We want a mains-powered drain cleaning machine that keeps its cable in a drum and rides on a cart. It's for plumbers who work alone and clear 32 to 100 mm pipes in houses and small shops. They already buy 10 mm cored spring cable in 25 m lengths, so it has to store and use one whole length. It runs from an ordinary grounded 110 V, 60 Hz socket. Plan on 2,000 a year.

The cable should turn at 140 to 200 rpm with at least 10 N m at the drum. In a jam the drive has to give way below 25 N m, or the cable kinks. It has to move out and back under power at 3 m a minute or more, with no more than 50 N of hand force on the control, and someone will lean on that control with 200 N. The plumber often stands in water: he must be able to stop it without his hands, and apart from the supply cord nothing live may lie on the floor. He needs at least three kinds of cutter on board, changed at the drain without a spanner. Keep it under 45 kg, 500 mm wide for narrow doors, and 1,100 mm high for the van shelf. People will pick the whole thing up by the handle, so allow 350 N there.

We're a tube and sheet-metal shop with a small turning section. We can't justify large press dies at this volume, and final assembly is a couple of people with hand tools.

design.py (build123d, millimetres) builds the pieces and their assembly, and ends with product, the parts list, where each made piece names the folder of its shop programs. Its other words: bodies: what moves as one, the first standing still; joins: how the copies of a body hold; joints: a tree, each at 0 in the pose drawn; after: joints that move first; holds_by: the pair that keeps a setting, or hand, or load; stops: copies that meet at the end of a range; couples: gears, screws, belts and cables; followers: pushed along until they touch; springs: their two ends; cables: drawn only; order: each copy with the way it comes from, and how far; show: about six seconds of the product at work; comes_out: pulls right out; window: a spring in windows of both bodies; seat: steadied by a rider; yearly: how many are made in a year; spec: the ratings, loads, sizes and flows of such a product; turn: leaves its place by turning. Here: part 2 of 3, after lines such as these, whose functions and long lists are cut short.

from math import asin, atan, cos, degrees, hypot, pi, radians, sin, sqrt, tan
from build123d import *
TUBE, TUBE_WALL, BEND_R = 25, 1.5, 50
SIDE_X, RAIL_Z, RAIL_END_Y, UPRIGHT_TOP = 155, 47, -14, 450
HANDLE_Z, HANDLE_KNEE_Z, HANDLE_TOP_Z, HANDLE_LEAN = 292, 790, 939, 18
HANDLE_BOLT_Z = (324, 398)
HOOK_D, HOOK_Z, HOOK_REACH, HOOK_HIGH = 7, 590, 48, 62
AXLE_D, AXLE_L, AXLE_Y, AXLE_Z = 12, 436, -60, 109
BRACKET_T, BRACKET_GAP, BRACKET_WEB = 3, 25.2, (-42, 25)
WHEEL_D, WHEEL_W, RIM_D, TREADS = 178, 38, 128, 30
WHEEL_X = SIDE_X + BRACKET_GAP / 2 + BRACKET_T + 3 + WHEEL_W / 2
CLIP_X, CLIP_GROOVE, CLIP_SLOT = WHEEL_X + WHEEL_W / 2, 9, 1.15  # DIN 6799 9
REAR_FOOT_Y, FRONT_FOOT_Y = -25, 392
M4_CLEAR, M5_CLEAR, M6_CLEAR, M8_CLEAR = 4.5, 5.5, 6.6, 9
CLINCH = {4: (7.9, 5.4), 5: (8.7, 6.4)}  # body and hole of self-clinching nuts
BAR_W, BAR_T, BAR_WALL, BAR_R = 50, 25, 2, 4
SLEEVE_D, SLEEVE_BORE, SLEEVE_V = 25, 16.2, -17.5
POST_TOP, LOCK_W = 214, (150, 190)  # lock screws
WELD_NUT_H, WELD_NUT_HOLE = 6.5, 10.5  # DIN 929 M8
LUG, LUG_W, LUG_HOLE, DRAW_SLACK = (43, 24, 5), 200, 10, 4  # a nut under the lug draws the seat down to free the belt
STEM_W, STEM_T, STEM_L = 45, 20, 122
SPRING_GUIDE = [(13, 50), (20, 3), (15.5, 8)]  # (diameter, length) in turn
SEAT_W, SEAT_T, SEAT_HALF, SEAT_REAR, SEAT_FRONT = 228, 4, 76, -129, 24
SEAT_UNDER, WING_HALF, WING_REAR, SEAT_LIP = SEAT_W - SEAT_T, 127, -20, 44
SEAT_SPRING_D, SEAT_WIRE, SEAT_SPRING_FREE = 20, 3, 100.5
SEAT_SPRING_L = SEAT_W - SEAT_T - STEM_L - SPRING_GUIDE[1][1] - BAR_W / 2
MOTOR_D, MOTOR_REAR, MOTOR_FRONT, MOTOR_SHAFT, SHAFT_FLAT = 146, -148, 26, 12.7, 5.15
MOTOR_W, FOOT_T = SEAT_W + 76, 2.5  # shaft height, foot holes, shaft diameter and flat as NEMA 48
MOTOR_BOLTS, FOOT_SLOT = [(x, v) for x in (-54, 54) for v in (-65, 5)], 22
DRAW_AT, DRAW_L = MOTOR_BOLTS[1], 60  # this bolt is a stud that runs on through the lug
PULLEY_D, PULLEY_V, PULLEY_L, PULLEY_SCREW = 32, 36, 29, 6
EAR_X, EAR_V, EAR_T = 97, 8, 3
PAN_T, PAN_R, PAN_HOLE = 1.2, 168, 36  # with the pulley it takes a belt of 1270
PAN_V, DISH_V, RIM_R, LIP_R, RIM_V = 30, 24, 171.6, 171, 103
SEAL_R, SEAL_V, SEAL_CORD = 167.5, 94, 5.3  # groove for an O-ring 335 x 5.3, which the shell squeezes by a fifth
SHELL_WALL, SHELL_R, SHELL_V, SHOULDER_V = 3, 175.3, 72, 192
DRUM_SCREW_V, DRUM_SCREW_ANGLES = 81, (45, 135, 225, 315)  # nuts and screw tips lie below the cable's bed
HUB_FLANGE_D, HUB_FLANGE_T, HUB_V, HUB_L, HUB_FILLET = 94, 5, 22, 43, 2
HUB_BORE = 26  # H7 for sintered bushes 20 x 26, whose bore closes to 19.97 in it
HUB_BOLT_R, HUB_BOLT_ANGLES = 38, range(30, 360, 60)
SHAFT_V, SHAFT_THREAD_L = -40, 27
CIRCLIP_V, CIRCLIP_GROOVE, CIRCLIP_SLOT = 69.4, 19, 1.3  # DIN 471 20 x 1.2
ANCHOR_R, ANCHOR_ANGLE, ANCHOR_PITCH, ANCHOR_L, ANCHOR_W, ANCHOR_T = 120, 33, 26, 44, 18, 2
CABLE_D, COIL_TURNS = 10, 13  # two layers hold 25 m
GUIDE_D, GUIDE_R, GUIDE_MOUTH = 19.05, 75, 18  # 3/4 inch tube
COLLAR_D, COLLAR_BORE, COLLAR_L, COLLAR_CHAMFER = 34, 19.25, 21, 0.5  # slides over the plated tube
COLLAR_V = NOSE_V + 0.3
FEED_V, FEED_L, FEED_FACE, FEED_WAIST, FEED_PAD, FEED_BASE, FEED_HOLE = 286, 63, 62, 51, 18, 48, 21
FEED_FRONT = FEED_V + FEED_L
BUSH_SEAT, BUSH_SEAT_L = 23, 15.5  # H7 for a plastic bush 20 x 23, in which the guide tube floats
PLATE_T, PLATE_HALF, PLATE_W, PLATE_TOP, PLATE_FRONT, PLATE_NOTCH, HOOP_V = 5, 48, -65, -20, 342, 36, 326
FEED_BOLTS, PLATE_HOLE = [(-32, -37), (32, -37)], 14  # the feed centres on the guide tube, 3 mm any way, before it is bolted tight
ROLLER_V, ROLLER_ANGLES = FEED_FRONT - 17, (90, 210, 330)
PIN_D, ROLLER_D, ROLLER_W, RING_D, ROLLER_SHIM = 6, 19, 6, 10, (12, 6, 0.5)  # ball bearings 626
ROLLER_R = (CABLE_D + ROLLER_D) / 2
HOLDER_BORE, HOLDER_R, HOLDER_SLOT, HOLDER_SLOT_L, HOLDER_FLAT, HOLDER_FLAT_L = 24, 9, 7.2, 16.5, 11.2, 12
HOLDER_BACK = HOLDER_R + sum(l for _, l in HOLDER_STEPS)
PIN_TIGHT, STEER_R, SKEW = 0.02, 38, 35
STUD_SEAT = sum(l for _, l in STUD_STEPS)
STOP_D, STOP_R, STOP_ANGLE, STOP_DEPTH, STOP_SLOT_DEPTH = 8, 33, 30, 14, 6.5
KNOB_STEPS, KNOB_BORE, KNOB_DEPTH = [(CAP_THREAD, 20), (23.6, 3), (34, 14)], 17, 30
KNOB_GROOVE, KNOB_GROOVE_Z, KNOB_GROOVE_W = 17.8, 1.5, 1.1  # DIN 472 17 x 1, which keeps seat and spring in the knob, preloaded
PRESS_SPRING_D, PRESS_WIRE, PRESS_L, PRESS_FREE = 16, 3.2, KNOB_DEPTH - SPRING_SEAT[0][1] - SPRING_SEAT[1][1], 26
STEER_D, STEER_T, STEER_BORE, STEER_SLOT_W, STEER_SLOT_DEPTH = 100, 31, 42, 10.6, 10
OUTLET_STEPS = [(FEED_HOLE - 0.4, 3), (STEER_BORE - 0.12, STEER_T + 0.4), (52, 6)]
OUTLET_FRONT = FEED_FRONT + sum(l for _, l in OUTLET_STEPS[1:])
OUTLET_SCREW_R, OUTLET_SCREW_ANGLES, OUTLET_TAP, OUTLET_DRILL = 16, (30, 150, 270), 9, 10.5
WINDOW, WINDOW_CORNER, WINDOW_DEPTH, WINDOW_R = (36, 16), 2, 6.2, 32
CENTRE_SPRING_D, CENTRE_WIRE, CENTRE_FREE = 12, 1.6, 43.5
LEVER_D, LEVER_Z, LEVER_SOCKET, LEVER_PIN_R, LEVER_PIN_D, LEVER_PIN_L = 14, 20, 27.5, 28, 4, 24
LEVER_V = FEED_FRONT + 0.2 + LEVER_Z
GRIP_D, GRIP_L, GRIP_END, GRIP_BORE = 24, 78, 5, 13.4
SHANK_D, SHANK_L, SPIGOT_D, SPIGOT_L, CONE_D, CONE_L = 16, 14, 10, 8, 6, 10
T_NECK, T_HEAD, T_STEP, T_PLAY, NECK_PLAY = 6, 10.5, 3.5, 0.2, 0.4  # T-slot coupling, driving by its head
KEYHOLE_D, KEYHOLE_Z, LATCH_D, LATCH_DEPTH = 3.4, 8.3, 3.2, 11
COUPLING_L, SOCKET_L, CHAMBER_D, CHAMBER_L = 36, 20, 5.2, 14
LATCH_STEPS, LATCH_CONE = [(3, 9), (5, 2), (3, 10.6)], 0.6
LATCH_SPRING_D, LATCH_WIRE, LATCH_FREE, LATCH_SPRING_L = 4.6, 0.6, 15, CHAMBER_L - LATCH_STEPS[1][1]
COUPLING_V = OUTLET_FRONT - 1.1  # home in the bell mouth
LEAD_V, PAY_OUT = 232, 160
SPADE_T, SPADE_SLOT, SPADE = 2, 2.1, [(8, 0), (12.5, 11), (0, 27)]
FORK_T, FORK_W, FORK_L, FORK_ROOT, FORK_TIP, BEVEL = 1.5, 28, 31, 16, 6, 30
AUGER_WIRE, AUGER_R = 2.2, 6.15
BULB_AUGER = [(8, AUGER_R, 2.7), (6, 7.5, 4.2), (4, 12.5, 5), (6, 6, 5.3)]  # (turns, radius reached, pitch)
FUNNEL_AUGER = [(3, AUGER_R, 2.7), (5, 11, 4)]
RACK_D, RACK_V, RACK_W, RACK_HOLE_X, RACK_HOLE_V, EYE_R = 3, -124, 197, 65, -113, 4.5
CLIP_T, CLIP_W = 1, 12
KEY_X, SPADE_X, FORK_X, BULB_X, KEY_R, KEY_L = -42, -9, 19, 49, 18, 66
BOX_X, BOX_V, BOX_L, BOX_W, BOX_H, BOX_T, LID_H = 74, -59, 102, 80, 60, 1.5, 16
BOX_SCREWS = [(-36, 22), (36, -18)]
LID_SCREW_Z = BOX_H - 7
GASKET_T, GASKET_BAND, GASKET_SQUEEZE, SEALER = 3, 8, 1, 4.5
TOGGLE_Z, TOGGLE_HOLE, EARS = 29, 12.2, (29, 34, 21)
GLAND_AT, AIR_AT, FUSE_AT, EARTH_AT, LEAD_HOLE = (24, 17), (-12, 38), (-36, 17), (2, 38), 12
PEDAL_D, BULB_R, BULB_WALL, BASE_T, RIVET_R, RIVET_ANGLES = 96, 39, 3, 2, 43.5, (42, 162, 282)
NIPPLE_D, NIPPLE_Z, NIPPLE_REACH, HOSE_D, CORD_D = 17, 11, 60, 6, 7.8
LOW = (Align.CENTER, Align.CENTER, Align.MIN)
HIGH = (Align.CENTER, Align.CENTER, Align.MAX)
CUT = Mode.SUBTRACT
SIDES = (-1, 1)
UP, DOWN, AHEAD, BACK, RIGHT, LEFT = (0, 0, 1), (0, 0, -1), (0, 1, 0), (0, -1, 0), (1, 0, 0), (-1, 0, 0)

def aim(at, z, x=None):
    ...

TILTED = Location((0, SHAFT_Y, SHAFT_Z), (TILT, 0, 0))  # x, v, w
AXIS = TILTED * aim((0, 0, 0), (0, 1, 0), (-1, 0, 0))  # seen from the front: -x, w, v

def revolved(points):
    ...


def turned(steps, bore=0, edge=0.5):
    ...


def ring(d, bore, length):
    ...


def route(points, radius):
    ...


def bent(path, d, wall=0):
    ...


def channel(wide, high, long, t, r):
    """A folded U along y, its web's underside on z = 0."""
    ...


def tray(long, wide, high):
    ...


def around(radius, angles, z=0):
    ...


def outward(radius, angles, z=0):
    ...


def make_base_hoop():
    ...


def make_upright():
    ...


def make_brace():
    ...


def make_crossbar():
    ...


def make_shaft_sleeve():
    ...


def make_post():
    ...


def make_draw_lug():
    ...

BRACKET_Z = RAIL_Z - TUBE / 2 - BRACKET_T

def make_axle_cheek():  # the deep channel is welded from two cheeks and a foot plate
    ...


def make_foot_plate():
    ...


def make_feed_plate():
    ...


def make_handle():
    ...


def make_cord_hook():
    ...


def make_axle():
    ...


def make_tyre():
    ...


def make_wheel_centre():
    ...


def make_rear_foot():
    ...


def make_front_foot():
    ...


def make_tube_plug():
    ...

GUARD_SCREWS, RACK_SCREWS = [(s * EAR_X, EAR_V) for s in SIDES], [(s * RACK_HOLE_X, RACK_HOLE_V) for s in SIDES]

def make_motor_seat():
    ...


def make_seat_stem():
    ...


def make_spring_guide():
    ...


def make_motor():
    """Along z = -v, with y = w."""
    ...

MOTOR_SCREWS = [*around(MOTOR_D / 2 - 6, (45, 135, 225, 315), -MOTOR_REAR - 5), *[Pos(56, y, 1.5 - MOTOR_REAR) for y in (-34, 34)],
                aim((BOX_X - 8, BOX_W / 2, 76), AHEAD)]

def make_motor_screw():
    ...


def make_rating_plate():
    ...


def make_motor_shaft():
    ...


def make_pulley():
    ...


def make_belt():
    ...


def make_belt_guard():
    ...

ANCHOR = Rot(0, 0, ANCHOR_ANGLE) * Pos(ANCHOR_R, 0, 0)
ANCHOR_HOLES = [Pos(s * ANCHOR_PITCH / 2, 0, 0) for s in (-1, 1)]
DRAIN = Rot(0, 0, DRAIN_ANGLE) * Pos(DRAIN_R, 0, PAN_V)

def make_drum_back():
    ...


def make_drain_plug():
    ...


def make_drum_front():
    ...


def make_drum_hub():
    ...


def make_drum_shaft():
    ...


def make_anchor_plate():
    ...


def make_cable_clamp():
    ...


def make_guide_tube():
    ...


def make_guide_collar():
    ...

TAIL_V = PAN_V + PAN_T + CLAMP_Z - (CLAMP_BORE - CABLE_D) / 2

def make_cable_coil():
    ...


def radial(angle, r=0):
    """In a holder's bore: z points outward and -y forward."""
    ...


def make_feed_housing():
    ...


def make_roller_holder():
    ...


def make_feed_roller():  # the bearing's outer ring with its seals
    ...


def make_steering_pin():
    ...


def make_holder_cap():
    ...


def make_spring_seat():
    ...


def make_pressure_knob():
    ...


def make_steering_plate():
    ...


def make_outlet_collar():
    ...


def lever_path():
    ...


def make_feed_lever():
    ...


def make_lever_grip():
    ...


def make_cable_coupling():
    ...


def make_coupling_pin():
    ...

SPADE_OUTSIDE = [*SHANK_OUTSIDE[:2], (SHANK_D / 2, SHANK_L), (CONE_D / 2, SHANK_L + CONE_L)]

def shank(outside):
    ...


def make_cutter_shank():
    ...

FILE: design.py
def make_spade_shank():
    with BuildPart() as body:
        add(shank(SPADE_OUTSIDE))
        with Locations((0, 0, SHANK_L)):
            Box(SPADE_SLOT, 2 * SHANK_D, CONE_L, align=LOW, mode=CUT)
    return body.part


def bevel(a, b, z=0):
    """What the wheel takes off an edge from a to b: the metal lies to its left and rises from z."""
    along = (Vector(b) - Vector(a)).normalized()
    with BuildPart() as wedge:
        with Locations(aim((*a, z), (0, 0, 1), along) * Rot(BEVEL, 0, 0)):
            Box(100, 12, 6, align=LOW)
    return wedge.part


EDGE_LAND = 0.3

SPADE_EDGES = [(SPADE[1], SPADE[2]), (SPADE[2], (-SPADE[1][0], SPADE[1][1]))]


def spade_blank():
    with BuildPart() as blank:
        with BuildSketch():
            Polygon(*SPADE, *[(-x, y) for x, y in SPADE[1::-1]], align=None)
        extrude(amount=SPADE_T)
    return blank.part


def make_spade_blade():
    with BuildPart() as blade:
        add(spade_blank())
        for edge in SPADE_EDGES:
            add(bevel(*edge, EDGE_LAND), mode=CUT)
    return blade.part


FORK_EDGE = ((FORK_ROOT / 2, 6), (FORK_TIP / 2, FORK_L))


def fork_blank():
    with BuildPart() as blank:
        add(channel(FORK_W, FORK_L, FORK_ROOT, FORK_T, 2 * FORK_T))
        with BuildSketch(Plane.YZ) as prong:
            half = [(FORK_ROOT / 2, 0), *FORK_EDGE]
            Polygon(*half, *[(-x, y) for x, y in half[::-1]], align=None)
            fillet(prong.vertices().group_by(Axis.Y)[-1], 2.5)
        extrude(amount=FORK_W, both=True, mode=Mode.INTERSECT)
        Hole(SPIGOT_D / 2 + 0.05)
    return blank.part


def make_fork_blade():
    with BuildPart() as blade:
        add(fork_blank())
        with Locations(*[Rot(0, 0, turn) * Plane.YZ.location for turn in (0, 180)]):
            add(bevel(*FORK_EDGE, FORK_W / 2 - FORK_T + EDGE_LAND), mode=CUT)
    return blade.part


def half_turns(zones):
    """(radius, pitch) of each half turn of an auger."""
    halves, r = [], AUGER_R
    for turns, reached, pitch in zones:
        halves += [(round(r + (reached - r) * (k + 1) / (2 * turns), 2), pitch) for k in range(2 * turns)]
        r = reached
    return halves


def auger(zones):
    points, x, z = [(AUGER_R, 0, 0)], AUGER_R, 0
    for k, (r, pitch) in enumerate(half_turns(zones)):
        side = (-1) ** k
        points += [(x + side * r * (cos(radians(a)) - 1), side * r * sin(radians(a)), z + pitch * a / 360) for a in range(30, 181, 30)]
        x, z = points[-1][0], points[-1][2]
    with BuildPart() as coil:
        with BuildLine() as path:
            Spline(points)
        with BuildSketch(Plane(path.line @ 0, z_dir=path.line % 0)):
            Circle(AUGER_WIRE / 2)
        sweep(is_frenet=True)
    return coil.part


def make_bulb_auger():
    return auger(BULB_AUGER)


def make_funnel_auger():
    return auger(FUNNEL_AUGER)


RACK_TOP = SEAT_W - SEAT_T - RACK_D / 2


def rack_path():
    x = RACK_HOLE_X + EYE_R
    with BuildLine() as line:
        add(route([(-RACK_HOLE_X - 11, RACK_V, RACK_W), (x, RACK_V, RACK_W), (x, RACK_V, RACK_TOP), (x, RACK_HOLE_V, RACK_TOP)], EYE_R))
        with BuildLine(Plane.XY.offset(RACK_TOP)):
            CenterArc((RACK_HOLE_X, RACK_HOLE_V), EYE_R, 0, 270)
    return line.wire()


def make_cutter_rack():
    return bent(rack_path(), RACK_D)


def make_rack_clip():
    r, top = RACK_D / 2 + 0.1, SEAT_W - SEAT_T
    with BuildPart() as clip:
        with BuildSketch(Plane.YZ):
            with BuildLine():
                foot = Line((RACK_HOLE_V + 7, top - CLIP_T), (RACK_V + r + 2 * CLIP_T, top - CLIP_T))
                fold = JernArc(foot @ 1, foot % 1, CLIP_T, 90)
                leg = Line(fold @ 1, (RACK_V + r + CLIP_T, RACK_W + 0.1))
                hook = JernArc(leg @ 1, leg % 1, r + CLIP_T, -180)
                Line(hook @ 1, hook @ 1 + (0, 5))
                offset(amount=CLIP_T, side=Side.RIGHT)
            make_face()
        extrude(amount=CLIP_W / 2, both=True)
        with Locations((0, RACK_HOLE_V, top)):
            Hole(M4_CLEAR / 2, 2 * CLIP_T)
    return clip.part


def key_path():
    neck = 5
    turn = 90 - degrees(asin(neck / (neck + KEY_R)))
    with BuildLine() as line:
        stem = Line((0, -KEY_L - (neck + KEY_R) * sin(radians(turn))), (0, -(neck + KEY_R) * sin(radians(turn))))
        bend = JernArc(stem @ 1, stem % 1, neck, -turn)
        JernArc(bend @ 1, bend % 1, KEY_R, 335)
    return line.wire()


KEY_EDGE = [(s * RACK_D, (key_path() @ 0).Y) for s in SIDES]


def make_pin_key():
    with BuildPart() as key:
        add(bent(key_path(), RACK_D))
        with Locations(*[Rot(0, turn, 0) for turn in range(0, 360, 90)]):
            add(bevel(*KEY_EDGE, EDGE_LAND / 2), mode=CUT)  # the point rides over the coupling's pin either way round
    return key.part


# ---------------------------------------------------------------- electrics

BOX = TILTED * aim((BOX_X, BOX_V, MOTOR_W), (1, 0, 0), (0, 1, 0))  # v, w, x
TOGGLE = aim((0, BOX_W / 2 - BOX_T, TOGGLE_Z), (0, 1, 0), (1, 0, 0))
GLAND, AIR, FUSE = [aim((v, -BOX_W / 2, x), (0, -1, 0), (1, 0, 0)) for v, x in (GLAND_AT, AIR_AT, FUSE_AT)]
EARTH = aim((BOX_L / 2, *EARTH_AT), (1, 0, 0), (0, 0, 1))
LID_GAP = 0.45
LID = aim((0, 0, BOX_H - GASKET_SQUEEZE + GASKET_T + BOX_T), DOWN, RIGHT)
LID_SCREWS = [aim((0, s * (BOX_W / 2 + LID_GAP + BOX_T), LID_SCREW_Z), (0, s, 0)) for s in (1, -1)]


def make_switch_box():
    with BuildPart() as box:
        add(tray(BOX_L, BOX_W, BOX_H))
        for places, d in (([TOGGLE], TOGGLE_HOLE), ([GLAND], 16.2), ([AIR, FUSE], 12.2), ([EARTH], M4_CLEAR), (LID_SCREWS, CLINCH[4][1]),
                          (BOX_SCREWS, M5_CLEAR), ([(0, 0)], LEAD_HOLE)):
            with Locations(*places):
                Cylinder(d / 2, 10, mode=CUT)
    return box.part


BOX_CORNERS = [Location((sx * (BOX_L / 2 - BOX_T), sy * (BOX_W / 2 - BOX_T), 0), 90 * k) for k, (sx, sy) in enumerate(((1, 1), (-1, 1), (-1, -1), (1, -1)))]


def make_corner_seal():  # a bead inside a corner of the box, which fills its bend relief
    with BuildPart() as seal:
        with BuildSketch(Plane.XY.offset(BOX_T)):
            Polygon((0, 0), (-SEALER, 0), (0, -SEALER), align=None)
        extrude(amount=BOX_H - BOX_T)
        Box(2 * BOX_T, 2 * BOX_T, 3 * BOX_T, align=LOW)
        with Locations(BOX_CORNERS[0].inverse()):
            add(tray(BOX_L, BOX_W, BOX_H), mode=CUT)
    return seal.part


def make_box_lid():
    grown = 2 * (BOX_T + LID_GAP)
    with BuildPart() as lid:
        with Locations(LID * Pos(5, 0, 0)):
            add(tray(BOX_L + grown + 10, BOX_W + grown, LID_H))
        split(bisect_by=Plane.YZ.offset((BOX_L + grown) / 2), keep=Keep.BOTTOM)  # no flange in front, so it slides off past the upright
        with Locations(*LID_SCREWS):
            Cylinder(M4_CLEAR / 2, 6, mode=CUT)
    return lid.part


def make_lid_gasket():
    with BuildPart() as gasket:
        with BuildSketch():
            Rectangle(BOX_L, BOX_W)
            RectangleRounded(BOX_L - 2 * GASKET_BAND, BOX_W - 2 * GASKET_BAND, 3, mode=CUT)
        extrude(amount=GASKET_T)
    return gasket.part


def make_toggle_guard():
    wide, long, high = EARS
    with BuildPart() as guard:
        add(channel(wide, high, long, BOX_T, BOX_T))
        fillet(guard.edges().filter_by(Axis.X).group_by(Axis.Z)[-1], long / 2 - 1)
        Hole(TOGGLE_HOLE / 2)
    return guard.part


def hexagon(flats, high, bore=0):
    with BuildPart() as body:
        with BuildSketch():
            RegularPolygon(flats / 2, 6, major_radius=False)
        extrude(amount=high)
        add(turned([(flats * 1.2, high)], bore, edge=flats * 0.08), mode=Mode.INTERSECT)
    return body.part


TOGGLE_PIVOT, TOGGLE_L, BOOT_R = 7.8, 19, 8.5
TOGGLE_TAGS = [[(x, y, -25) for x in (-9.5, 0, 9.5)] for y in (-5.25, 5.25)]


def make_toggle_switch():
    with BuildPart() as switch:
        Box(29, 19, 20, align=HIGH)
        Cylinder(6, 12, align=LOW)
        with Locations((0, 0, TOGGLE_PIVOT - 4.8)):
            Cylinder(4.37, 12, align=LOW, mode=CUT)
        with Locations(*[(x, y, -20) for pole in TOGGLE_TAGS for x, y, _ in pole]):
            Box(0.8, 6.3, 8, align=HIGH)
    return switch.part


def make_toggle_lever():
    with BuildPart() as lever:
        with Locations((0, 0, TOGGLE_PIVOT)):
            Sphere(4.32)
            Cone(2, 3, TOGGLE_L, align=LOW)
            with Locations((0, 0, TOGGLE_L)):
                Sphere(3)
    return lever.part


def make_toggle_boot():
    """Screwed on the switch's bush; its skirt covers the nut and seals on the guard."""
    with BuildPart() as boot:
        with Locations((0, 0, 2 * BOX_T)):
            add(turned([(19, 6), (17, 2.5)], edge=0.8))
        with Locations((0, 0, TOGGLE_PIVOT)):
            Sphere(BOOT_R, arc_size1=0, align=LOW)
        add(revolved([(0, 0), (8.3, 0), (8.3, 5.6), (6, 5.6), (6, 12.2), (4.5, 12.2), (4.5, 20), (0, 20)]), mode=CUT)
    return boot.part


def make_boot_stem():  # the end of the one boot that bends with the lever
    with BuildPart() as stem:
        Cylinder(4.5, TOGGLE_L, align=LOW)
        add(turned([(12.5, 9.5)], edge=0.8))
        with Locations((0, 0, TOGGLE_L)):
            Sphere(4.5)
            Sphere(2.9, mode=CUT)
        Cylinder(2.9, TOGGLE_L, align=LOW, mode=CUT)
        Sphere(BOOT_R + 0.05, mode=CUT)
    return stem.part


AIR_TAGS = [(x, 0, -30) for x in (-6, 6)]


def make_air_switch():
    with BuildPart() as switch:
        with Locations((0, 0, -BOX_T)):
            Cylinder(14, 12, align=HIGH)
            Box(20, 10, 25, align=HIGH)
            Cylinder(6, 8, align=LOW)
            Cylinder(2, 18, align=LOW)  # hose nipple
        with Locations(*[(x, y, z + 4) for x, y, z in AIR_TAGS]):
            Box(0.8, 4.8, 7, align=HIGH)
        with Locations((0, 0, 18 - BOX_T)):
            Hole(1, 22)
    return switch.part


FUSE_TAGS = [(x, 0, -33) for x in (-3, 3)]

def make_fuse_holder():
    with BuildPart() as holder:
        with Locations((0, 0, -28)):
            add(turned([(10, 18), (12, 10), (15, 3), (12, 8)]))
        with Locations(*[(x, y, z + 5) for x, y, z in FUSE_TAGS]):
            Box(0.8, 4.8, 8, align=HIGH)
    return holder.part


def make_cord_gland():
    with BuildPart() as gland:
        add(hexagon(19, 5, CORD_D))
        with Locations((0, 0, -8)):
            add(turned([(16, 13), (19, 18)], CORD_D))
    return gland.part


def make_grommet():
    return turned([(16, 2), (LEAD_HOLE, BOX_T), (16, 2)], 8)


TAG_T, TAG_BARREL = 0.75, 3.3
TAG = {4: (8, 4.3, 7), 8: (11.6, 8.4, 11)}  # ring, hole, and from the stud to the sleeve

def earth_tag(stud):
    d, hole, reach = TAG[stud]
    with BuildPart() as tag:
        add(ring(d, hole, TAG_T))
        with Locations((hole / 2 + 0.5, 0, 0)):
            Box(reach - hole / 2 + 1, TAG_BARREL - 0.6, TAG_T, align=(Align.MIN, Align.CENTER, Align.MIN))
        with Locations(aim((reach, 0, TAG_BARREL / 2), RIGHT)):
            add(ring(TAG_BARREL + 1, TAG_BARREL, 10))
            add(ring(TAG_BARREL, TAG_BARREL - 2 * TAG_T, 4.8))
    return tag.part


PLUG_L, PLUG_BODY, LAST_TURN_Z = 94, (48, 40, 50), 612


def make_plug():  # NEMA 5-15P, with the ground-fault interrupter in its body
    wide, deep, long = PLUG_BODY
    with BuildPart() as plug:
        with BuildSketch():
            with Locations((0, (deep - 26) / 2)):
                RectangleRounded(wide, deep, 6)
        extrude(amount=long)
        for z, size in ((0, 24), (12, 24), (26, 14)):
            with BuildSketch(Plane.XY.offset(long + z)):
                RectangleRounded(size, size, size * 0.3)
        loft(ruled=True)
        Cylinder(5, PLUG_L, align=LOW)
        with Locations(*[(0, 0, z) for z in range(long + 28, PLUG_L, 4)]):
            Cylinder(6.3, 2.4, align=LOW)
    return plug.part


def last_turn(x, d, corners, end, *reaches):
    """A lead's way round a leg of the handle, and along the z of its end."""
    r = (TUBE + d) / 2
    turn = [place.position + (x, -TUBE, LAST_TURN_Z - 2 * k) for k, place in enumerate(around((r + 0.1) / cos(radians(45)), corners))]
    return route(turn + [(end * Pos(0, 0, z)).position for z in reaches], r - 0.5)


def cord_end_path():
    return last_turn(-SIDE_X, CORD_D, (45, 135, 225), PLUG, PLUG_L + 10, PLUG_L)


def hose_end_path():
    return last_turn(SIDE_X, HOSE_D, range(-225, 136, 90), PEDAL * HOSE_SOCKET, 22, -15)


def make_plug_blade():
    return Box(1.5, 6.35, 17.5, align=HIGH)


def make_plug_pin():
    return Cylinder(2.4, 20.6, align=HIGH)


BULB_CENTRE_Z, RIVET_D = -2, 4


def bulb_room():
    with BuildPart() as room:
        with Locations((0, 0, BULB_CENTRE_Z)):
            Sphere(BULB_R - BULB_WALL)
        split(bisect_by=Plane.XY)
    return room.part


HOSE_SOCKET = aim((0, NIPPLE_REACH, NIPPLE_Z), (0, 1, 0))


def make_pedal_bulb():
    with BuildPart() as rib:
        with BuildSketch(Plane.XZ):
            with Locations((0, BULB_CENTRE_Z)):
                Circle(BULB_R + 0.8)
            with Locations((9, 1)):
                Rectangle(BULB_R, BULB_R, align=(Align.MIN, Align.MIN), mode=Mode.INTERSECT)
        extrude(amount=0.6, both=True)
    with BuildPart() as bulb:
        with Locations((0, 0, BULB_CENTRE_Z)):
            Sphere(BULB_R)
        split(bisect_by=Plane.XY.offset(BULB_WALL))
        with PolarLocations(0, 22, 112.5, 330):
            add(rib.part)
        with Locations((0, 0, BULB_R + BULB_CENTRE_Z + 2.7)):
            Sphere(18, align=HIGH)  # domed crown
        Cylinder(PEDAL_D / 2, BULB_WALL, align=LOW)
        with BuildSketch(Plane.XZ.offset(-NIPPLE_REACH)):
            with Locations((0, NIPPLE_Z)):
                Circle(NIPPLE_D / 2)
                Rectangle(NIPPLE_D - 6, NIPPLE_Z, align=(Align.CENTER, Align.MAX))
        extrude(amount=NIPPLE_REACH - 25)
        add(bulb_room(), mode=CUT)
        with Locations(HOSE_SOCKET):
            Hole(HOSE_D / 2, NIPPLE_REACH - 25)
        with Locations(*around(RIVET_R, RIVET_ANGLES)):
            Hole(RIVET_D / 2 + 0.1)
    return bulb.part


def make_pedal_base():
    with BuildPart() as base:
        with BuildSketch():
            Circle(PEDAL_D / 2)
            with Locations(*around(RIVET_R, RIVET_ANGLES)):
                Circle(RIVET_D / 2 + 0.1, mode=CUT)
        extrude(amount=BASE_T)
    return base.part


# ---------------------------------------------------------------- standard parts

FLATS = {4: 7, 5: 8, 6: 10, 8: 13, 16: 24}
NUT_H = {4: 3.2, 5: 4.7, 6: 5.2, 8: 6.8, 16: 14.8}
WASHER = {8: (16, 8.4, 1.6), 12: (24, 13, 2.5)}
LARGE_WASHER = {4: (12, 4.3, 1), 8: (23, 8.4, 4)}
SERRATED = {4: (8, 4.3, 0.5), 5: (10, 5.3, 0.6), 8: (15, 8.4, 0.8)}
BITE = {d: size[2] for d, size in SERRATED.items()}
PAN_HEAD = {4: (8, 3.1), 5: (9.5, 3.7), 6: (12, 4.6)}


def bolt(length):
    with BuildPart() as screw:
        add(hexagon(FLATS[8], 5.3))
        Cylinder(4, length, align=HIGH)
    return screw.part


def pan_screw(d, length):
    head, high = PAN_HEAD[d]
    with BuildPart() as screw:
        Cylinder(head / 2, high, align=LOW)
        fillet(screw.edges().sort_by(Axis.Z)[-1], high * 0.55)
        Cylinder(d / 2, length, align=HIGH)
        with Locations(*around(0, (0, 90), high)):
            Box(head * 0.5, d * 0.2, high, mode=CUT)
    return screw.part


def set_screw(d, length):
    with BuildPart() as screw:
        Cylinder(d / 2, length, align=HIGH)
        chamfer(screw.edges().sort_by(Axis.Z)[0], 0.6)
        with BuildSketch():
            RegularPolygon(d / 4, 6, major_radius=False)
        extrude(amount=-0.4 * d, mode=CUT)
    return screw.part


def cap_screw(d, length):
    with BuildPart() as screw:
        Cylinder(0.85 * d, d, align=LOW)
        Cylinder(d / 2, length, align=HIGH)
        with BuildSketch(Plane.XY.offset(d)):
            RegularPolygon(0.4 * d, 6, major_radius=False)
        extrude(amount=-0.55 * d, mode=CUT)
    return screw.part


def clinch_nut(d):
    body, shank = CLINCH[d]
    return revolved([(d / 2, -0.9), (shank / 2, -0.9), (shank / 2, 0), (body / 2, 0), (body / 2, 2), (d / 2, 2)])


def nut(d):
    return hexagon(FLATS[d], NUT_H[d], d)


def weld_nut():
    with BuildPart() as body:
        add(hexagon(14, WELD_NUT_H, 8))
        with Locations((0, 0, -0.9)):
            add(ring(WELD_NUT_HOLE - 0.1, 8, 0.9))
    return body.part


def lock_nut(d):
    with BuildPart() as body:
        add(nut(d))
        with Locations((0, 0, NUT_H[d])):
            add(ring(0.94 * FLATS[d], d, max(0.3 * d, 1.8)))
    return body.part


def dome_nut():
    with BuildPart() as body:
        add(hexagon(FLATS[8], 6.4))
        Cylinder(6.15, 9.8, align=LOW)
        with Locations((0, 0, 9.8)):
            Sphere(6.15)
        Cylinder(4, 11, align=LOW, mode=CUT)
    return body.part


def flanged_bush(bore, seat, length, flange):
    d, t = seat + 0.05, (seat - bore) / 2  # sold oversize for an H7 seat
    with BuildPart() as bush:
        add(revolved([(bore / 2, t - length), (d / 2, t - length), (d / 2, 0), (flange / 2, 0), (flange / 2, t), (bore / 2, t)]))
        rims = bush.edges().filter_by(GeomType.CIRCLE).group_by(Axis.Z)
        chamfer(rims[0] + rims[-1], t / 5)
    return bush.part


def circlip():
    with BuildPart() as clip:
        with BuildSketch():
            with Locations((0, 0.5)):
                Circle(11.6)
            with Locations((0, -9.4)):
                RectangleRounded(11.6, 8, 3)
            Circle(CIRCLIP_GROOVE / 2, mode=CUT)
            Rectangle(3.6, 20, align=(Align.CENTER, Align.MAX), mode=CUT)
        extrude(amount=1.2)
    return clip.part


def bore_circlip():
    with BuildPart() as clip:
        with BuildSketch():
            Circle(KNOB_GROOVE / 2)
            with Locations((0, -0.3)):
                Circle(7.1, mode=CUT)
            with Locations((-3.4, -5.8), (3.4, -5.8)):
                Circle(1.9)
            Rectangle(3.4, 20, align=(Align.CENTER, Align.MAX), mode=CUT)
        extrude(amount=1)
    return clip.part


def e_clip():
    with BuildPart() as clip:
        add(ring(18.5, CLIP_GROOVE, 1.1))
        with Locations((10, 0, 0)):
            Box(20, 7.6, 4, mode=CUT)
    return clip.part


def coil_spring(d, wire, length):
    return ring(d, d - 2 * wire, length)


# ---------------------------------------------------------------- places

MOTOR = TILTED * aim((0, 0, MOTOR_W), BACK, RIGHT)
ROTOR = AXIS * Pos(0, MOTOR_W, 0)
PEDAL = aim((163, -94, 519), (-0.55, -0.82, 0.14), (0.83, -0.557, 0)) * Rot(0, 0, 20)
PLUG = aim((-62, -77, 646), (-0.8, 0.3, -0.52))
FLIP = Rot(180, 0, 0)
CUP_BITE = 0.05  # a set screw's point sinks in, most between the wires of the cable
HANDLE_BOLTS = [(s * SIDE_X, z) for s in SIDES for z in HANDLE_BOLT_Z]
FRAME_TAG = aim((SIDE_X, TUBE / 2 + BITE[8], HANDLE_BOLT_Z[1]), AHEAD, LEFT)
STUD_INSIDE = EARTH * Pos(0, 0, -BOX_T) * Rot(0, 180, 0)
EARTH_TAGS = [STUD_INSIDE * Pos(0, 0, BITE[4]), STUD_INSIDE * Pos(0, 0, BITE[4] + TAG_T) * Rot(0, 0, -60), EARTH * Pos(0, 0, BITE[4]) * Rot(0, 0, 90)]
LATCH_V = COUPLING_V + SOCKET_L + CHAMBER_L - LATCH_STEPS[0][1] - LATCH_STEPS[1][1]


def tilted(x, v, w, z=UP, across=None):
    return TILTED * aim((x, v, w), z, across)


def axial(v, z=UP):
    return AXIS * aim((0, 0, v), z, RIGHT)


def in_holder(angle, r, v):
    return AXIS * radial(angle, r) * aim((0, -v, 0), BACK)


def wheel(side, out=0):
    return aim((side * (WHEEL_X + out), AXLE_Y, AXLE_Z), (side, 0, 0), UP)


def hanging(x, drop, z=DOWN, across=RIGHT):
    return aim(tilted(x, RACK_V, RACK_W).position - (0, 0, drop), z, across)


SHANKS = [*[hanging(x, (KEYHOLE_D - RACK_D) / 2 - KEYHOLE_Z) for x in (SPADE_X, FORK_X, BULB_X)], axial(COUPLING_V + COUPLING_L + T_PLAY / 2)]
ON_SHANK, ON_SPIGOT = Pos(0, 0, SHANK_L), Pos(0, 0, SHANK_L + AUGER_WIRE / 2)

if __name__ == "__main__":
    upright, brace, cheek, hook, plug = make_upright(), make_brace(), make_axle_cheek(), make_cord_hook(), make_tube_plug()
    tyre, centre, holder, roller, cap = make_tyre(), make_wheel_centre(), make_roller_holder(), make_feed_roller(), make_holder_cap()
    stud, cutter_shank, sealer = make_steering_pin(), make_cutter_shank(), make_corner_seal()
    washer, large, serrated = [{d: ring(*size) for d, size in sizes.items()} for sizes in (WASHER, LARGE_WASHER, SERRATED)]
    grip_end = lever_path() @ 1 + lever_path() % 1 * (GRIP_END - GRIP_L)
    assembly = Compound(children=[
        make_base_hoop(),  # Base hoop-1
        *[Pos(s * SIDE_X, 0, 0) * upright for s in SIDES],  # Upright
        *[Pos(s * SIDE_X, 0, 0) * brace for s in SIDES],  # Brace
        TILTED * make_crossbar(),  # Crossbar-1
        axial(SLEEVE_V) * make_shaft_sleeve(),  # Shaft sleeve-1
        TILTED * make_post(),  # Post-1
        *[tilted(BAR_W / 2, 0, w, RIGHT, UP) * weld_nut() for w in LOCK_W],  # Weld nut
        TILTED * Pos(0, 0, LUG_W) * make_draw_lug(),  # Draw lug-1
        *[Pos(s * SIDE_X, 0, BRACKET_Z) * make_foot_plate() for s in SIDES],  # Foot plate
        *[Plane.YZ.offset(s * SIDE_X + x).location * cheek for x in (-BRACKET_GAP / 2 - BRACKET_T, BRACKET_GAP / 2) for s in SIDES],  # Axle cheek
        TILTED * make_feed_plate(),  # Feed plate-1
        Pos(0, -TUBE, 0) * make_handle(),  # Handle-1
        *[Pos(s * SIDE_X, (HOOK_D - TUBE) / 2, HOOK_Z) * hook for s in SIDES],  # Cord hook
        *[aim((s * SIDE_X, y, z), way) * plug for y, z, way in ((0, UPRIGHT_TOP, UP), (-TUBE, HANDLE_Z, DOWN)) for s in SIDES],  # Tube plug
        *[aim((x, -1.5 * TUBE - BITE[8], z), BACK, UP) * bolt(65) for x, z in HANDLE_BOLTS],  # Handle bolt
        *[aim((x, y, z), way) * serrated[8] for y, way in ((-1.5 * TUBE, BACK), (TUBE / 2, AHEAD)) for x, z in HANDLE_BOLTS],  # Handle washer
        FRAME_TAG * earth_tag(8),  # Frame tag-1
        *[aim((x, TUBE / 2 + BITE[8] + tag, z), AHEAD, RIGHT) * lock_nut(8) for (x, z), tag in zip(HANDLE_BOLTS, (0, 0, 0, TAG_T))],  # Handle nut
        *[Pos(s * SIDE_X, REAR_FOOT_Y, 0) * make_rear_foot() for s in SIDES],  # Rear foot
        *[Pos(s * SIDE_X, REAR_FOOT_Y, 17) * Cylinder(4, 28, align=LOW) for s in SIDES],  # Rear stud
        *[Pos(s * SIDE_X, FRONT_FOOT_Y, 0) * make_front_foot() for s in SIDES],  # Front foot
        *[Pos(s * SIDE_X, FRONT_FOOT_Y, 19) * Cylinder(4, 50, align=LOW) for s in SIDES],  # Front stud
        *[Pos(s * SIDE_X, y, z) * nut(8) for y, z in ((REAR_FOOT_Y, BRACKET_Z - NUT_H[8]), (FRONT_FOOT_Y, RAIL_Z - TUBE / 2 - NUT_H[8]), (REAR_FOOT_Y, BRACKET_Z + BRACKET_T)) for s in SIDES],  # Foot nut
        *[Pos(s * SIDE_X, FRONT_FOOT_Y, RAIL_Z + TUBE / 2) * washer[8] for s in SIDES],  # Foot washer
        *[Pos(s * SIDE_X, FRONT_FOOT_Y, RAIL_Z + TUBE / 2 + WASHER[8][2]) * dome_nut() for s in SIDES],  # Dome nut
        aim((0, AXLE_Y, AXLE_Z), RIGHT, UP) * make_axle(),  # Axle-1
        *[wheel(s) * tyre for s in SIDES],  # Tyre
        *[wheel(s) * centre for s in SIDES],  # Wheel centre
        *[wheel(s, out) * washer[12] for out in (-WHEEL_W / 2 - 2.8, WHEEL_W / 2 - 2.7) for s in SIDES],  # Wheel washer
        *[wheel(s, WHEEL_W / 2 + 0.02) * e_clip() for s in SIDES],  # Wheel clip

        tilted(0, 0, BAR_W / 2) * coil_spring(SEAT_SPRING_D, SEAT_WIRE, SEAT_SPRING_L),  # Seat spring-1
        tilted(0, 0, SEAT_W, UP, RIGHT) * make_motor_seat(),  # Motor seat-1
        tilted(0, 0, SEAT_UNDER - STEM_L, UP, RIGHT) * make_seat_stem(),  # Seat stem-1
        tilted(0, 0, BAR_W / 2 + SEAT_SPRING_L - SPRING_GUIDE[0][1]) * make_spring_guide(),  # Spring guide-1
        *[tilted(STEM_W / 2 + 16, 0, w, RIGHT, UP) * bolt(16) for w in LOCK_W],  # Lock screw
        *[tilted(BAR_W / 2 + WELD_NUT_H, 0, w, RIGHT, UP) * hexagon(FLATS[8], 4, 8) for w in LOCK_W],  # Jam nut
        MOTOR * make_motor(),  # Motor-1
        MOTOR * make_rating_plate(),  # Rating plate-1
        *[MOTOR * place * make_motor_screw() for place in MOTOR_SCREWS],  # Motor screw
        ROTOR * make_motor_shaft(),  # Motor shaft-1
        *[tilted(x, v, SEAT_UNDER, DOWN) * bolt(20) for x, v in MOTOR_BOLTS if (x, v) != DRAW_AT],  # Motor bolt
        tilted(*DRAW_AT, SEAT_UNDER + 20) * Cylinder(4, DRAW_L, align=HIGH),  # Draw stud-1
        tilted(*DRAW_AT, SEAT_UNDER, DOWN) * nut(8),  # Stud nut-1
        tilted(*DRAW_AT, LUG_W - DRAW_SLACK, DOWN) * lock_nut(8),  # Draw nut-1
        *[tilted(x, v, SEAT_W + FOOT_T) * washer[8] for x, v in MOTOR_BOLTS],  # Motor washer
        *[tilted(x, v, SEAT_W + FOOT_T + WASHER[8][2]) * lock_nut(8) for x, v in MOTOR_BOLTS],  # Motor nut
        ROTOR * make_pulley(),  # Pulley-1
        ROTOR * outward(SHAFT_FLAT + 10, [0], PULLEY_V + PULLEY_SCREW)[0] * set_screw(6, 10),  # Pulley screw-1
        AXIS * make_belt(),  # Belt-1
        tilted(0, 0, SEAT_W, UP, RIGHT) * make_belt_guard(),  # Belt guard-1
        *[tilted(x, v, SEAT_W + EAR_T) * pan_screw(5, 16) for x, v in GUARD_SCREWS],  # Guard screw
        *[tilted(x, v, SEAT_UNDER, DOWN) * lock_nut(5) for x, v in GUARD_SCREWS],  # Guard nut

        axial(SHAFT_V) * make_drum_shaft(),  # Drum shaft-1
        axial(SLEEVE_V, DOWN) * lock_nut(16),  # Shaft nut-1
        axial(CIRCLIP_V - 1.2) * ring(28, 20, 1),  # Shim-1
        axial(CIRCLIP_V + 0.05) * circlip(),  # Circlip-1
        AXIS * make_drum_back(),  # Drum back-1
        AXIS * DRAIN * Pos(0, 0, -2) * make_drain_plug(),  # Drain plug-1
        axial(SEAL_V) * Torus(SEAL_R + SEAL_CORD / 2, SEAL_CORD / 2),  # Drum seal-1
        AXIS * make_drum_front(),  # Drum front-1
        *[AXIS * place * pan_screw(5, 8) for place in outward(SHELL_R - 0.12, DRUM_SCREW_ANGLES, DRUM_SCREW_V)],  # Drum screw
        *[AXIS * place * FLIP * clinch_nut(5) for place in outward(RIM_R - PAN_T - 0.04, DRUM_SCREW_ANGLES, DRUM_SCREW_V)],  # Drum nut
        axial(HUB_V) * make_drum_hub(),  # Drum hub-1
        *[axial(v, way) * flanged_bush(20, HUB_BORE, 20, 32) for v, way in ((HUB_V, DOWN), (HUB_V + HUB_L, UP))],  # Hub bush
        *[AXIS * place * FLIP * pan_screw(6, 16) for place in around(HUB_BOLT_R, HUB_BOLT_ANGLES, DISH_V)],  # Hub screw
        *[AXIS * place * lock_nut(6) for place in around(HUB_BOLT_R, HUB_BOLT_ANGLES, DISH_V + PAN_T + HUB_FLANGE_T)],  # Hub nut
        axial(PAN_V - ANCHOR_T) * ANCHOR * make_anchor_plate(),  # Anchor plate-1
        axial(PAN_V + PAN_T) * ANCHOR * make_cable_clamp(),  # Cable clamp-1
        axial(TAIL_V + CABLE_D / 2 + 10 - 3 * CUP_BITE) * ANCHOR * set_screw(8, 10),  # Clamp screw-1

        *[axial(PAN_V - ANCHOR_T) * ANCHOR * hole * FLIP * pan_screw(6, 12) for hole in ANCHOR_HOLES],  # Anchor screw
        AXIS * make_cable_coil(),  # Cable coil-1
        axial(FEED_V, DOWN) * flanged_bush(20, BUSH_SEAT, 16.5, 30),  # Guide bush-1
        AXIS * make_guide_tube(),  # Guide tube-1
        axial(COLLAR_V) * make_guide_collar(),  # Guide collar-1

        AXIS * outward(GUIDE_D / 2 + 6 - CUP_BITE, [0], COLLAR_V + COLLAR_L / 2)[0] * set_screw(6, 6),  # Collar screw-1

        AXIS * make_feed_housing(),  # Feed housing-1
        *[tilted(x, FEED_V - PLATE_T, w, BACK) * large[8] for x, w in FEED_BOLTS],  # Feed washer
        *[tilted(x, FEED_V - PLATE_T - LARGE_WASHER[8][2], w, BACK) * bolt(25) for x, w in FEED_BOLTS],  # Feed bolt
        *[AXIS * radial(a) * holder for a in ROLLER_ANGLES],  # Roller holder
        *[in_holder(a, ROLLER_R, -ROLLER_W / 2) * roller for a in ROLLER_ANGLES],  # Feed roller
        *[in_holder(a, ROLLER_R, -ROLLER_W / 2) * ring(RING_D, PIN_D, ROLLER_W) for a in ROLLER_ANGLES],  # Roller ring
        *[in_holder(a, ROLLER_R, v) * ring(*ROLLER_SHIM) for a in ROLLER_ANGLES for v in (-ROLLER_W / 2 - ROLLER_SHIM[2], ROLLER_W / 2)],  # Roller shim
        *[in_holder(a, ROLLER_R, -11) * turned([(PIN_D, 22)]) for a in ROLLER_ANGLES],  # Roller pin
        *[in_holder(a, STEER_R, HOLDER_FLAT - STUD_SEAT) * stud for a in ROLLER_ANGLES],  # Steering pin
        AXIS * around(STOP_R, [STOP_ANGLE], FEED_FRONT - STOP_DEPTH)[0] * turned([(STOP_D, 20)], edge=0.8),  # Stop pin-1
        AXIS * radial(90, HOLDER_BACK) * make_spring_seat(),  # Spring seat-1
        *[AXIS * radial(a, HOLDER_BACK) * cap for a in ROLLER_ANGLES[1:]],  # Holder cap
        AXIS * radial(90, HOLDER_BACK + KNOB_DEPTH - PRESS_L) * coil_spring(PRESS_SPRING_D, PRESS_WIRE, PRESS_L),  # Pressure spring-1
        AXIS * radial(90, HOLDER_BACK) * make_pressure_knob(),  # Pressure knob-1
        AXIS * radial(90, HOLDER_BACK + KNOB_GROOVE_Z) * bore_circlip(),  # Knob clip-1
        AXIS * aim((-WINDOW[0] / 2, -WINDOW_R, FEED_FRONT + 0.1), RIGHT) * coil_spring(CENTRE_SPRING_D, CENTRE_WIRE, WINDOW[0]),  # Centring spring-1
        axial(LEVER_V - LEVER_Z) * make_steering_plate(),  # Steering plate-1
        axial(FEED_FRONT - OUTLET_STEPS[0][1]) * make_outlet_collar(),  # Outlet collar-1
        *[AXIS * place * serrated[5] for place in around(OUTLET_SCREW_R, OUTLET_SCREW_ANGLES, OUTLET_FRONT)],  # Outlet washer
        *[AXIS * place * cap_screw(5, 45) for place in around(OUTLET_SCREW_R, OUTLET_SCREW_ANGLES, OUTLET_FRONT + BITE[5])],  # Outlet screw
        AXIS * make_feed_lever(),  # Feed lever-1
        AXIS * Pos(-LEVER_PIN_R, 0, LEVER_V - LEVER_Z + STEER_T - LEVER_PIN_L) * ring(LEVER_PIN_D, 2.4, LEVER_PIN_L),  # Lever pin-1
        AXIS * aim(grip_end, lever_path() % 1) * make_lever_grip(),  # Lever grip-1

        axial(LEAD_V) * Cylinder(CABLE_D / 2, COUPLING_V + SOCKET_L - LEAD_V, align=LOW),  # Cable lead-1
        axial(COUPLING_V) * make_cable_coupling(),  # Cable coupling-1
        axial(LATCH_V) * make_coupling_pin(),  # Coupling pin-1
        axial(COUPLING_V + SOCKET_L) * coil_spring(LATCH_SPRING_D, LATCH_WIRE, LATCH_SPRING_L),  # Pin spring-1
        SHANKS[0] * make_spade_shank(),  # Spade shank-1
        *[place * cutter_shank for place in SHANKS[1:]],  # Cutter shank
        SHANKS[0] * ON_SHANK * Plane.YZ.offset(-SPADE_T / 2).location * make_spade_blade(),  # Spade blade-1
        SHANKS[1] * ON_SHANK * Rot(0, 0, 90) * make_fork_blade(),  # Fork blade-1
        SHANKS[2] * ON_SPIGOT * make_bulb_auger(),  # Bulb auger-1
        SHANKS[3] * ON_SPIGOT * make_funnel_auger(),  # Funnel auger-1
        TILTED * make_cutter_rack(),  # Cutter rack-1
        TILTED * Pos(-RACK_HOLE_X, 0, 0) * make_rack_clip(),  # Rack clip-1
        tilted(RACK_HOLE_X, RACK_HOLE_V, SEAT_UNDER - RACK_D, DOWN) * large[4],  # Rack washer-1
        tilted(RACK_HOLE_X, RACK_HOLE_V, SEAT_UNDER - RACK_D - LARGE_WASHER[4][2], DOWN) * pan_screw(4, 8),  # Rack screw-1
        tilted(-RACK_HOLE_X, RACK_HOLE_V, SEAT_UNDER - CLIP_T, DOWN) * pan_screw(4, 5),  # Clip screw-1
        hanging(KEY_X, KEY_R - RACK_D - 0.15, (-1, -1, 0), (1, -1, 0)) * make_pin_key(),  # Pin key-1

        BOX * make_switch_box(),  # Switch box-1
        *[BOX * Pos(v, w, BOX_T) * serrated[5] for v, w in BOX_SCREWS],  # Box washer
        *[BOX * Pos(v, w, BOX_T + BITE[5]) * pan_screw(5, 10) for v, w in BOX_SCREWS],  # Box screw
        BOX * Pos(0, 0, -2) * make_grommet(),  # Grommet-1
        *[BOX * place * sealer for place in BOX_CORNERS],  # Corner seal
        BOX * make_box_lid(),  # Box lid-1
        BOX * Pos(0, 0, BOX_H - GASKET_SQUEEZE) * make_lid_gasket(),  # Lid gasket-1
        *[BOX * place * Pos(0, 0, -2 * BOX_T - LID_GAP) * FLIP * clinch_nut(4) for place in LID_SCREWS],  # Lid nut
        *[BOX * place * serrated[4] for place in LID_SCREWS],  # Lid washer
        *[BOX * place * Pos(0, 0, BITE[4]) * pan_screw(4, 6) for place in LID_SCREWS],  # Lid screw
        BOX * TOGGLE * make_toggle_switch(),  # Toggle switch-1
        BOX * TOGGLE * make_toggle_lever(),  # Toggle lever-1
        BOX * TOGGLE * Pos(0, 0, BOX_T) * Rot(0, 0, 90) * make_toggle_guard(),  # Toggle guard-1
        BOX * TOGGLE * Pos(0, 0, 2 * BOX_T) * hexagon(14, 2.5, 12),  # Switch nut-1
        BOX * TOGGLE * make_toggle_boot(),  # Toggle boot-1
        BOX * TOGGLE * Pos(0, 0, TOGGLE_PIVOT) * make_boot_stem(),  # Boot stem-1
        BOX * AIR * make_air_switch(),  # Air switch-1
        BOX * AIR * hexagon(14, 2.5, 12),  # Switch nut-2
        BOX * FUSE * make_fuse_holder(),  # Fuse holder-1
        BOX * FUSE * Pos(0, 0, -BOX_T - 2.5) * hexagon(14, 2.5, 12),  # Switch nut-3
        BOX * GLAND * make_cord_gland(),  # Cord gland-1
        BOX * GLAND * Pos(0, 0, -BOX_T - 5) * hexagon(22, 5, 16),  # Gland nut-1
        BOX * EARTH * Pos(0, 0, BITE[4] + TAG_T) * pan_screw(4, 12),  # Earth screw-1
        *[BOX * place * serrated[4] for place in (STUD_INSIDE, EARTH)],  # Earth washer
        *[BOX * place * earth_tag(4) for place in EARTH_TAGS],  # Earth tag
        BOX * STUD_INSIDE * Pos(0, 0, BITE[4] + 2 * TAG_T) * lock_nut(4),  # Earth nut-1
        bent(cord_end_path(), CORD_D),  # Cord end-1
        PLUG * make_plug(),  # Plug-1
        *[PLUG * Pos(s * 6.35, 5, 0) * make_plug_blade() for s in SIDES],  # Plug blade
        PLUG * Pos(0, -6.9, 0) * make_plug_pin(),  # Plug pin-1
        bent(hose_end_path(), HOSE_D, 1.2),  # Hose end-1
        PEDAL * make_pedal_bulb(),  # Pedal bulb-1
        PEDAL * Pos(0, 0, -BASE_T) * make_pedal_base(),  # Pedal base-1
        *[PEDAL * place * turned([(7.5, 0.8), (RIVET_D, BASE_T + BULB_WALL), (7.5, 0.8)], 3, 0.2) for place in around(RIVET_R, RIVET_ANGLES, -BASE_T - 0.8)],  # Pedal rivet
    ])

# ---------------------------------------------------------------- product

YELLOW, ZINC, BLACK = "#f6b80c paint", "zinc steel", "#1c1c1e paint"
S235, S355, DC01, FREE_CUTTING, STAINLESS = "mild steel S235", "structural steel S355", "steel DC01", "free-cutting steel 11SMnPb30", "stainless steel 304"
MADE = {
    (S235, YELLOW): ["Base hoop", "Upright", "Brace", "Crossbar", "Shaft sleeve", "Post", "Axle cheek", "Foot plate", "Feed plate", "Handle",
                     "Motor seat", "Seat stem", "Spring guide", "Draw lug"],
    (S235, ZINC): ["Axle", "Anchor plate", "Cable clamp", "Guide tube"],
    (S355, YELLOW): ["Cord hook"],
    (S355, "light grey paint"): ["Feed lever"],
    (DC01, BLACK): ["Drum back", "Switch box", "Box lid", "Pedal base"],
    ("steel C45", ZINC): ["Drum shaft"],
    (FREE_CUTTING, ZINC): ["Pulley", "Guide collar", "Holder cap", "Spring seat", "Pressure knob", "Outlet collar"],
    ("stainless steel 303", "stainless steel"): ["Roller holder", "Steering pin"],
    ("spring steel", ZINC): ["Seat spring", "Pressure spring", "Centring spring"],
    (STAINLESS, "stainless steel"): ["Coupling pin", "Pin spring", "Rack clip", "Toggle guard"],
    ("stainless spring steel 301", "stainless steel"): ["Cutter rack", "Pin key"],
    ("stainless steel 420", "stainless steel"): ["Cable coupling", "Cutter shank", "Spade shank", "Spade blade", "Fork blade", "Bulb auger", "Funnel auger"],
    ("aluminium A380", "aluminium"): ["Drum hub"],
    ("aluminium 6061-T6", "aluminium"): ["Feed housing", "Steering plate"],
    ("PP", "#7b7d80 plastic"): ["Drum front"],
    ("ABS", "black plastic"): ["Belt guard"],
    ("rubber NBR", "black rubber"): ["Lever grip", "Pedal bulb"],
    ("foam", "black rubber"): ["Lid gasket"],
}
STANDARD = {
    "Handle bolt": "ISO4017 M8x65", "Handle nut": "ISO7040 M8", "Foot nut": "ISO4032 M8", "Foot washer": "ISO7089 M8", "Dome nut": "DIN1587 M8",
    "Wheel washer": "ISO7089 M12", "Wheel clip": "DIN6799 9", "Lock screw": "ISO4017 M8x16", "Jam nut": "ISO4035 M8", "Motor bolt": "ISO4017 M8x20",
    "Motor washer": "ISO7089 M8", "Motor nut": "ISO7040 M8", "Pulley screw": "ISO4026 M6x10", "Guard screw": "ISO7045 M5x16", "Guard nut": "ISO7040 M5",
    "Shaft nut": "ISO7040 M16", "Drum screw": "ISO7045 M5x8", "Drum nut": "CLINCH M5", "Hub screw": "ISO7045 M6x16", "Hub nut": "ISO7040 M6",
    "Anchor screw": "ISO7045 M6x12", "Clamp screw": "ISO4026 M8x10", "Collar screw": "ISO4026 M6x6", "Feed bolt": "ISO4017 M8x25",
    "Draw stud": "ROD M8x60", "Stud nut": "ISO4032 M8", "Draw nut": "ISO7040 M8", "Stop pin": "ISO2338 8x20", "Outlet screw": "ISO4762 M5x45",
    "Rack screw": "ISO7045 M4x8", "Clip screw": "ISO7045 M4x5", "Box screw": "ISO7045 M5x10", "Lid screw": "ISO7045 M4x6", "Lid nut": "CLINCH M4",
    "Earth screw": "ISO7045 M4x12", "Earth nut": "ISO10511 M4",
}


def thread(male, d, pitch, start, end, place=Pos()):
    return {"male": male, "d": d, "pitch": pitch, "from": (place * Pos(0, 0, start)).position, "to": (place * Pos(0, 0, end)).position}


def unit(name, material, finish, grams, *threads, **more):
    return {"bought": name, "material": material, "finish": finish, "grams": grams, **({"threads": threads} if threads else {}), **more}


MOTOR_UNIT = "reversible capacitor motor, foot mounted, shaft 12.7, 110 V 60 Hz, 410 W in, 250 W out, 1725 rpm, with capacitor and thermal cut-out"
WHEEL_UNIT = "cart wheel 178 x 38, bore 12, plain bearing, diamond tread, 50 kg"
REAR_FOOT_UNIT, FRONT_FOOT_UNIT = "rubber foot 40 x 17 with stud M8 x 28", "levelling foot, base 44, stud M8 x 50"
CABLE_UNIT = "cored spring drain cable 10 mm x 25 m"
ROLLER_UNIT = "sealed stainless ball bearing S626-2RS, 6 x 19 x 6"
BOOT_UNIT = "sealing boot for a toggle switch, M12 x 1, IP66"
TOGGLE_UNIT = "toggle switch M12, on-off-on, DPDT, 20 A 125 V"
PLUG_UNIT = "mains plug 5-15P with built-in ground-fault interrupter, moulded on 6 m of cord, SJT 18/3, 10 A 125 V"
GLAND_UNIT = "nylon cord gland with strain relief, M16 x 1.5, for cords of 4.5 to 10 mm"
UNITS = {
    "Weld nut": unit("weld nut DIN 929 M8", "mild steel", YELLOW, 6, thread(False, 8, 1.25, -0.9, WELD_NUT_H)),
    "Tube plug": unit("tube end plug for tube dia. 25 x 1-2.5", "polyethylene", "black plastic", 3),
    "Rear foot": unit(REAR_FOOT_UNIT, "rubber", "black rubber", 25),
    "Rear stud": unit(REAR_FOOT_UNIT, "steel", ZINC, 11, thread(True, 8, 1.25, 0, 28)),
    "Front foot": unit(FRONT_FOOT_UNIT, "rubber", "black rubber", 20),
    "Front stud": unit(FRONT_FOOT_UNIT, "steel", ZINC, 20, thread(True, 8, 1.25, 0, 50)),
    "Tyre": unit(WHEEL_UNIT, "rubber", "black rubber", 420),
    "Wheel centre": unit(WHEEL_UNIT, "PP", "black plastic", 140),
    "Motor": unit(MOTOR_UNIT, "steel", BLACK, 8300, *[thread(False, 5, 0.8, 0, -12, MOTOR.inverse() * BOX * Pos(v, w)) for v, w in BOX_SCREWS]),
    "Rating plate": unit(MOTOR_UNIT, "aluminium", "white paint", 4),
    "Motor screw": unit(MOTOR_UNIT, "steel", ZINC, 1.3),
    "Motor shaft": unit(MOTOR_UNIT, "steel", "steel", 65),
    "Belt": unit("ribbed belt 6 PJ 1270", "rubber", "black rubber", 70),
    "Circlip": unit("shaft circlip DIN 471 20 x 1.2, groove 19 x 1.3", "spring steel", "blackened steel", 1.3, flexible=True),
    "Knob clip": unit("bore circlip DIN 472 17 x 1, groove 17.8 x 1.1", "spring steel", "blackened steel", 0.7, flexible=True),
    "Shim": unit("shim ring 20 x 28 x 1, steel, DIN 988", "steel", "steel", 2.4),
    **{f"{name} washer": unit(f"serrated lock washer DIN 6798 A, M{d}", "spring steel", ZINC, grams)
       for names, d, grams in ((("Lid", "Earth"), 4, 0.14), (("Box", "Outlet"), 5, 0.27), (("Handle",), 8, 0.76)) for name in names},
    "Feed washer": unit("hardened clamping washer DIN 6340 M8, 23 x 4, zinc steel", "hardened steel", ZINC, 11),
    "Rack washer": unit("large or penny washer ISO7093 M4, 12 x 1, zinc steel", "steel", ZINC, 0.77),
    "Hub bush": unit("flanged sintered bush 20 x 26 x 20, flange 32 x 3", "sintered bronze SINT-A50, oil-soaked", "bronze", 34),
    "Guide bush": unit("flanged plain bush 20 x 23 x 16.5, flange 30, plastic", "filled pa6", "dark grey plastic", 3.06),
    "Feed roller": unit(ROLLER_UNIT, "hardened stainless steel", "stainless steel", 6),
    "Roller ring": unit(ROLLER_UNIT, "hardened stainless steel", "stainless steel", 2.3),
    "Roller shim": unit("shim ring 6 x 12 x 0.5, stainless A2, DIN 988", "stainless steel", "stainless steel", 0.33),
    "Roller pin": unit("stainless dowel pin ISO 2338 6 m6 x 22, A2", "stainless steel", "stainless steel", 4.9),
    "Drum seal": {"bought": "ORING 335x5.3", "material": "rubber NBR"},
    "Drain plug": unit("NBR blanking grommet for a 14 mm hole, 1.2 mm panel", "rubber NBR", "black rubber", 1.4),
    "Cable coil": unit(CABLE_UNIT, "spring steel", "blackened steel", 10500),
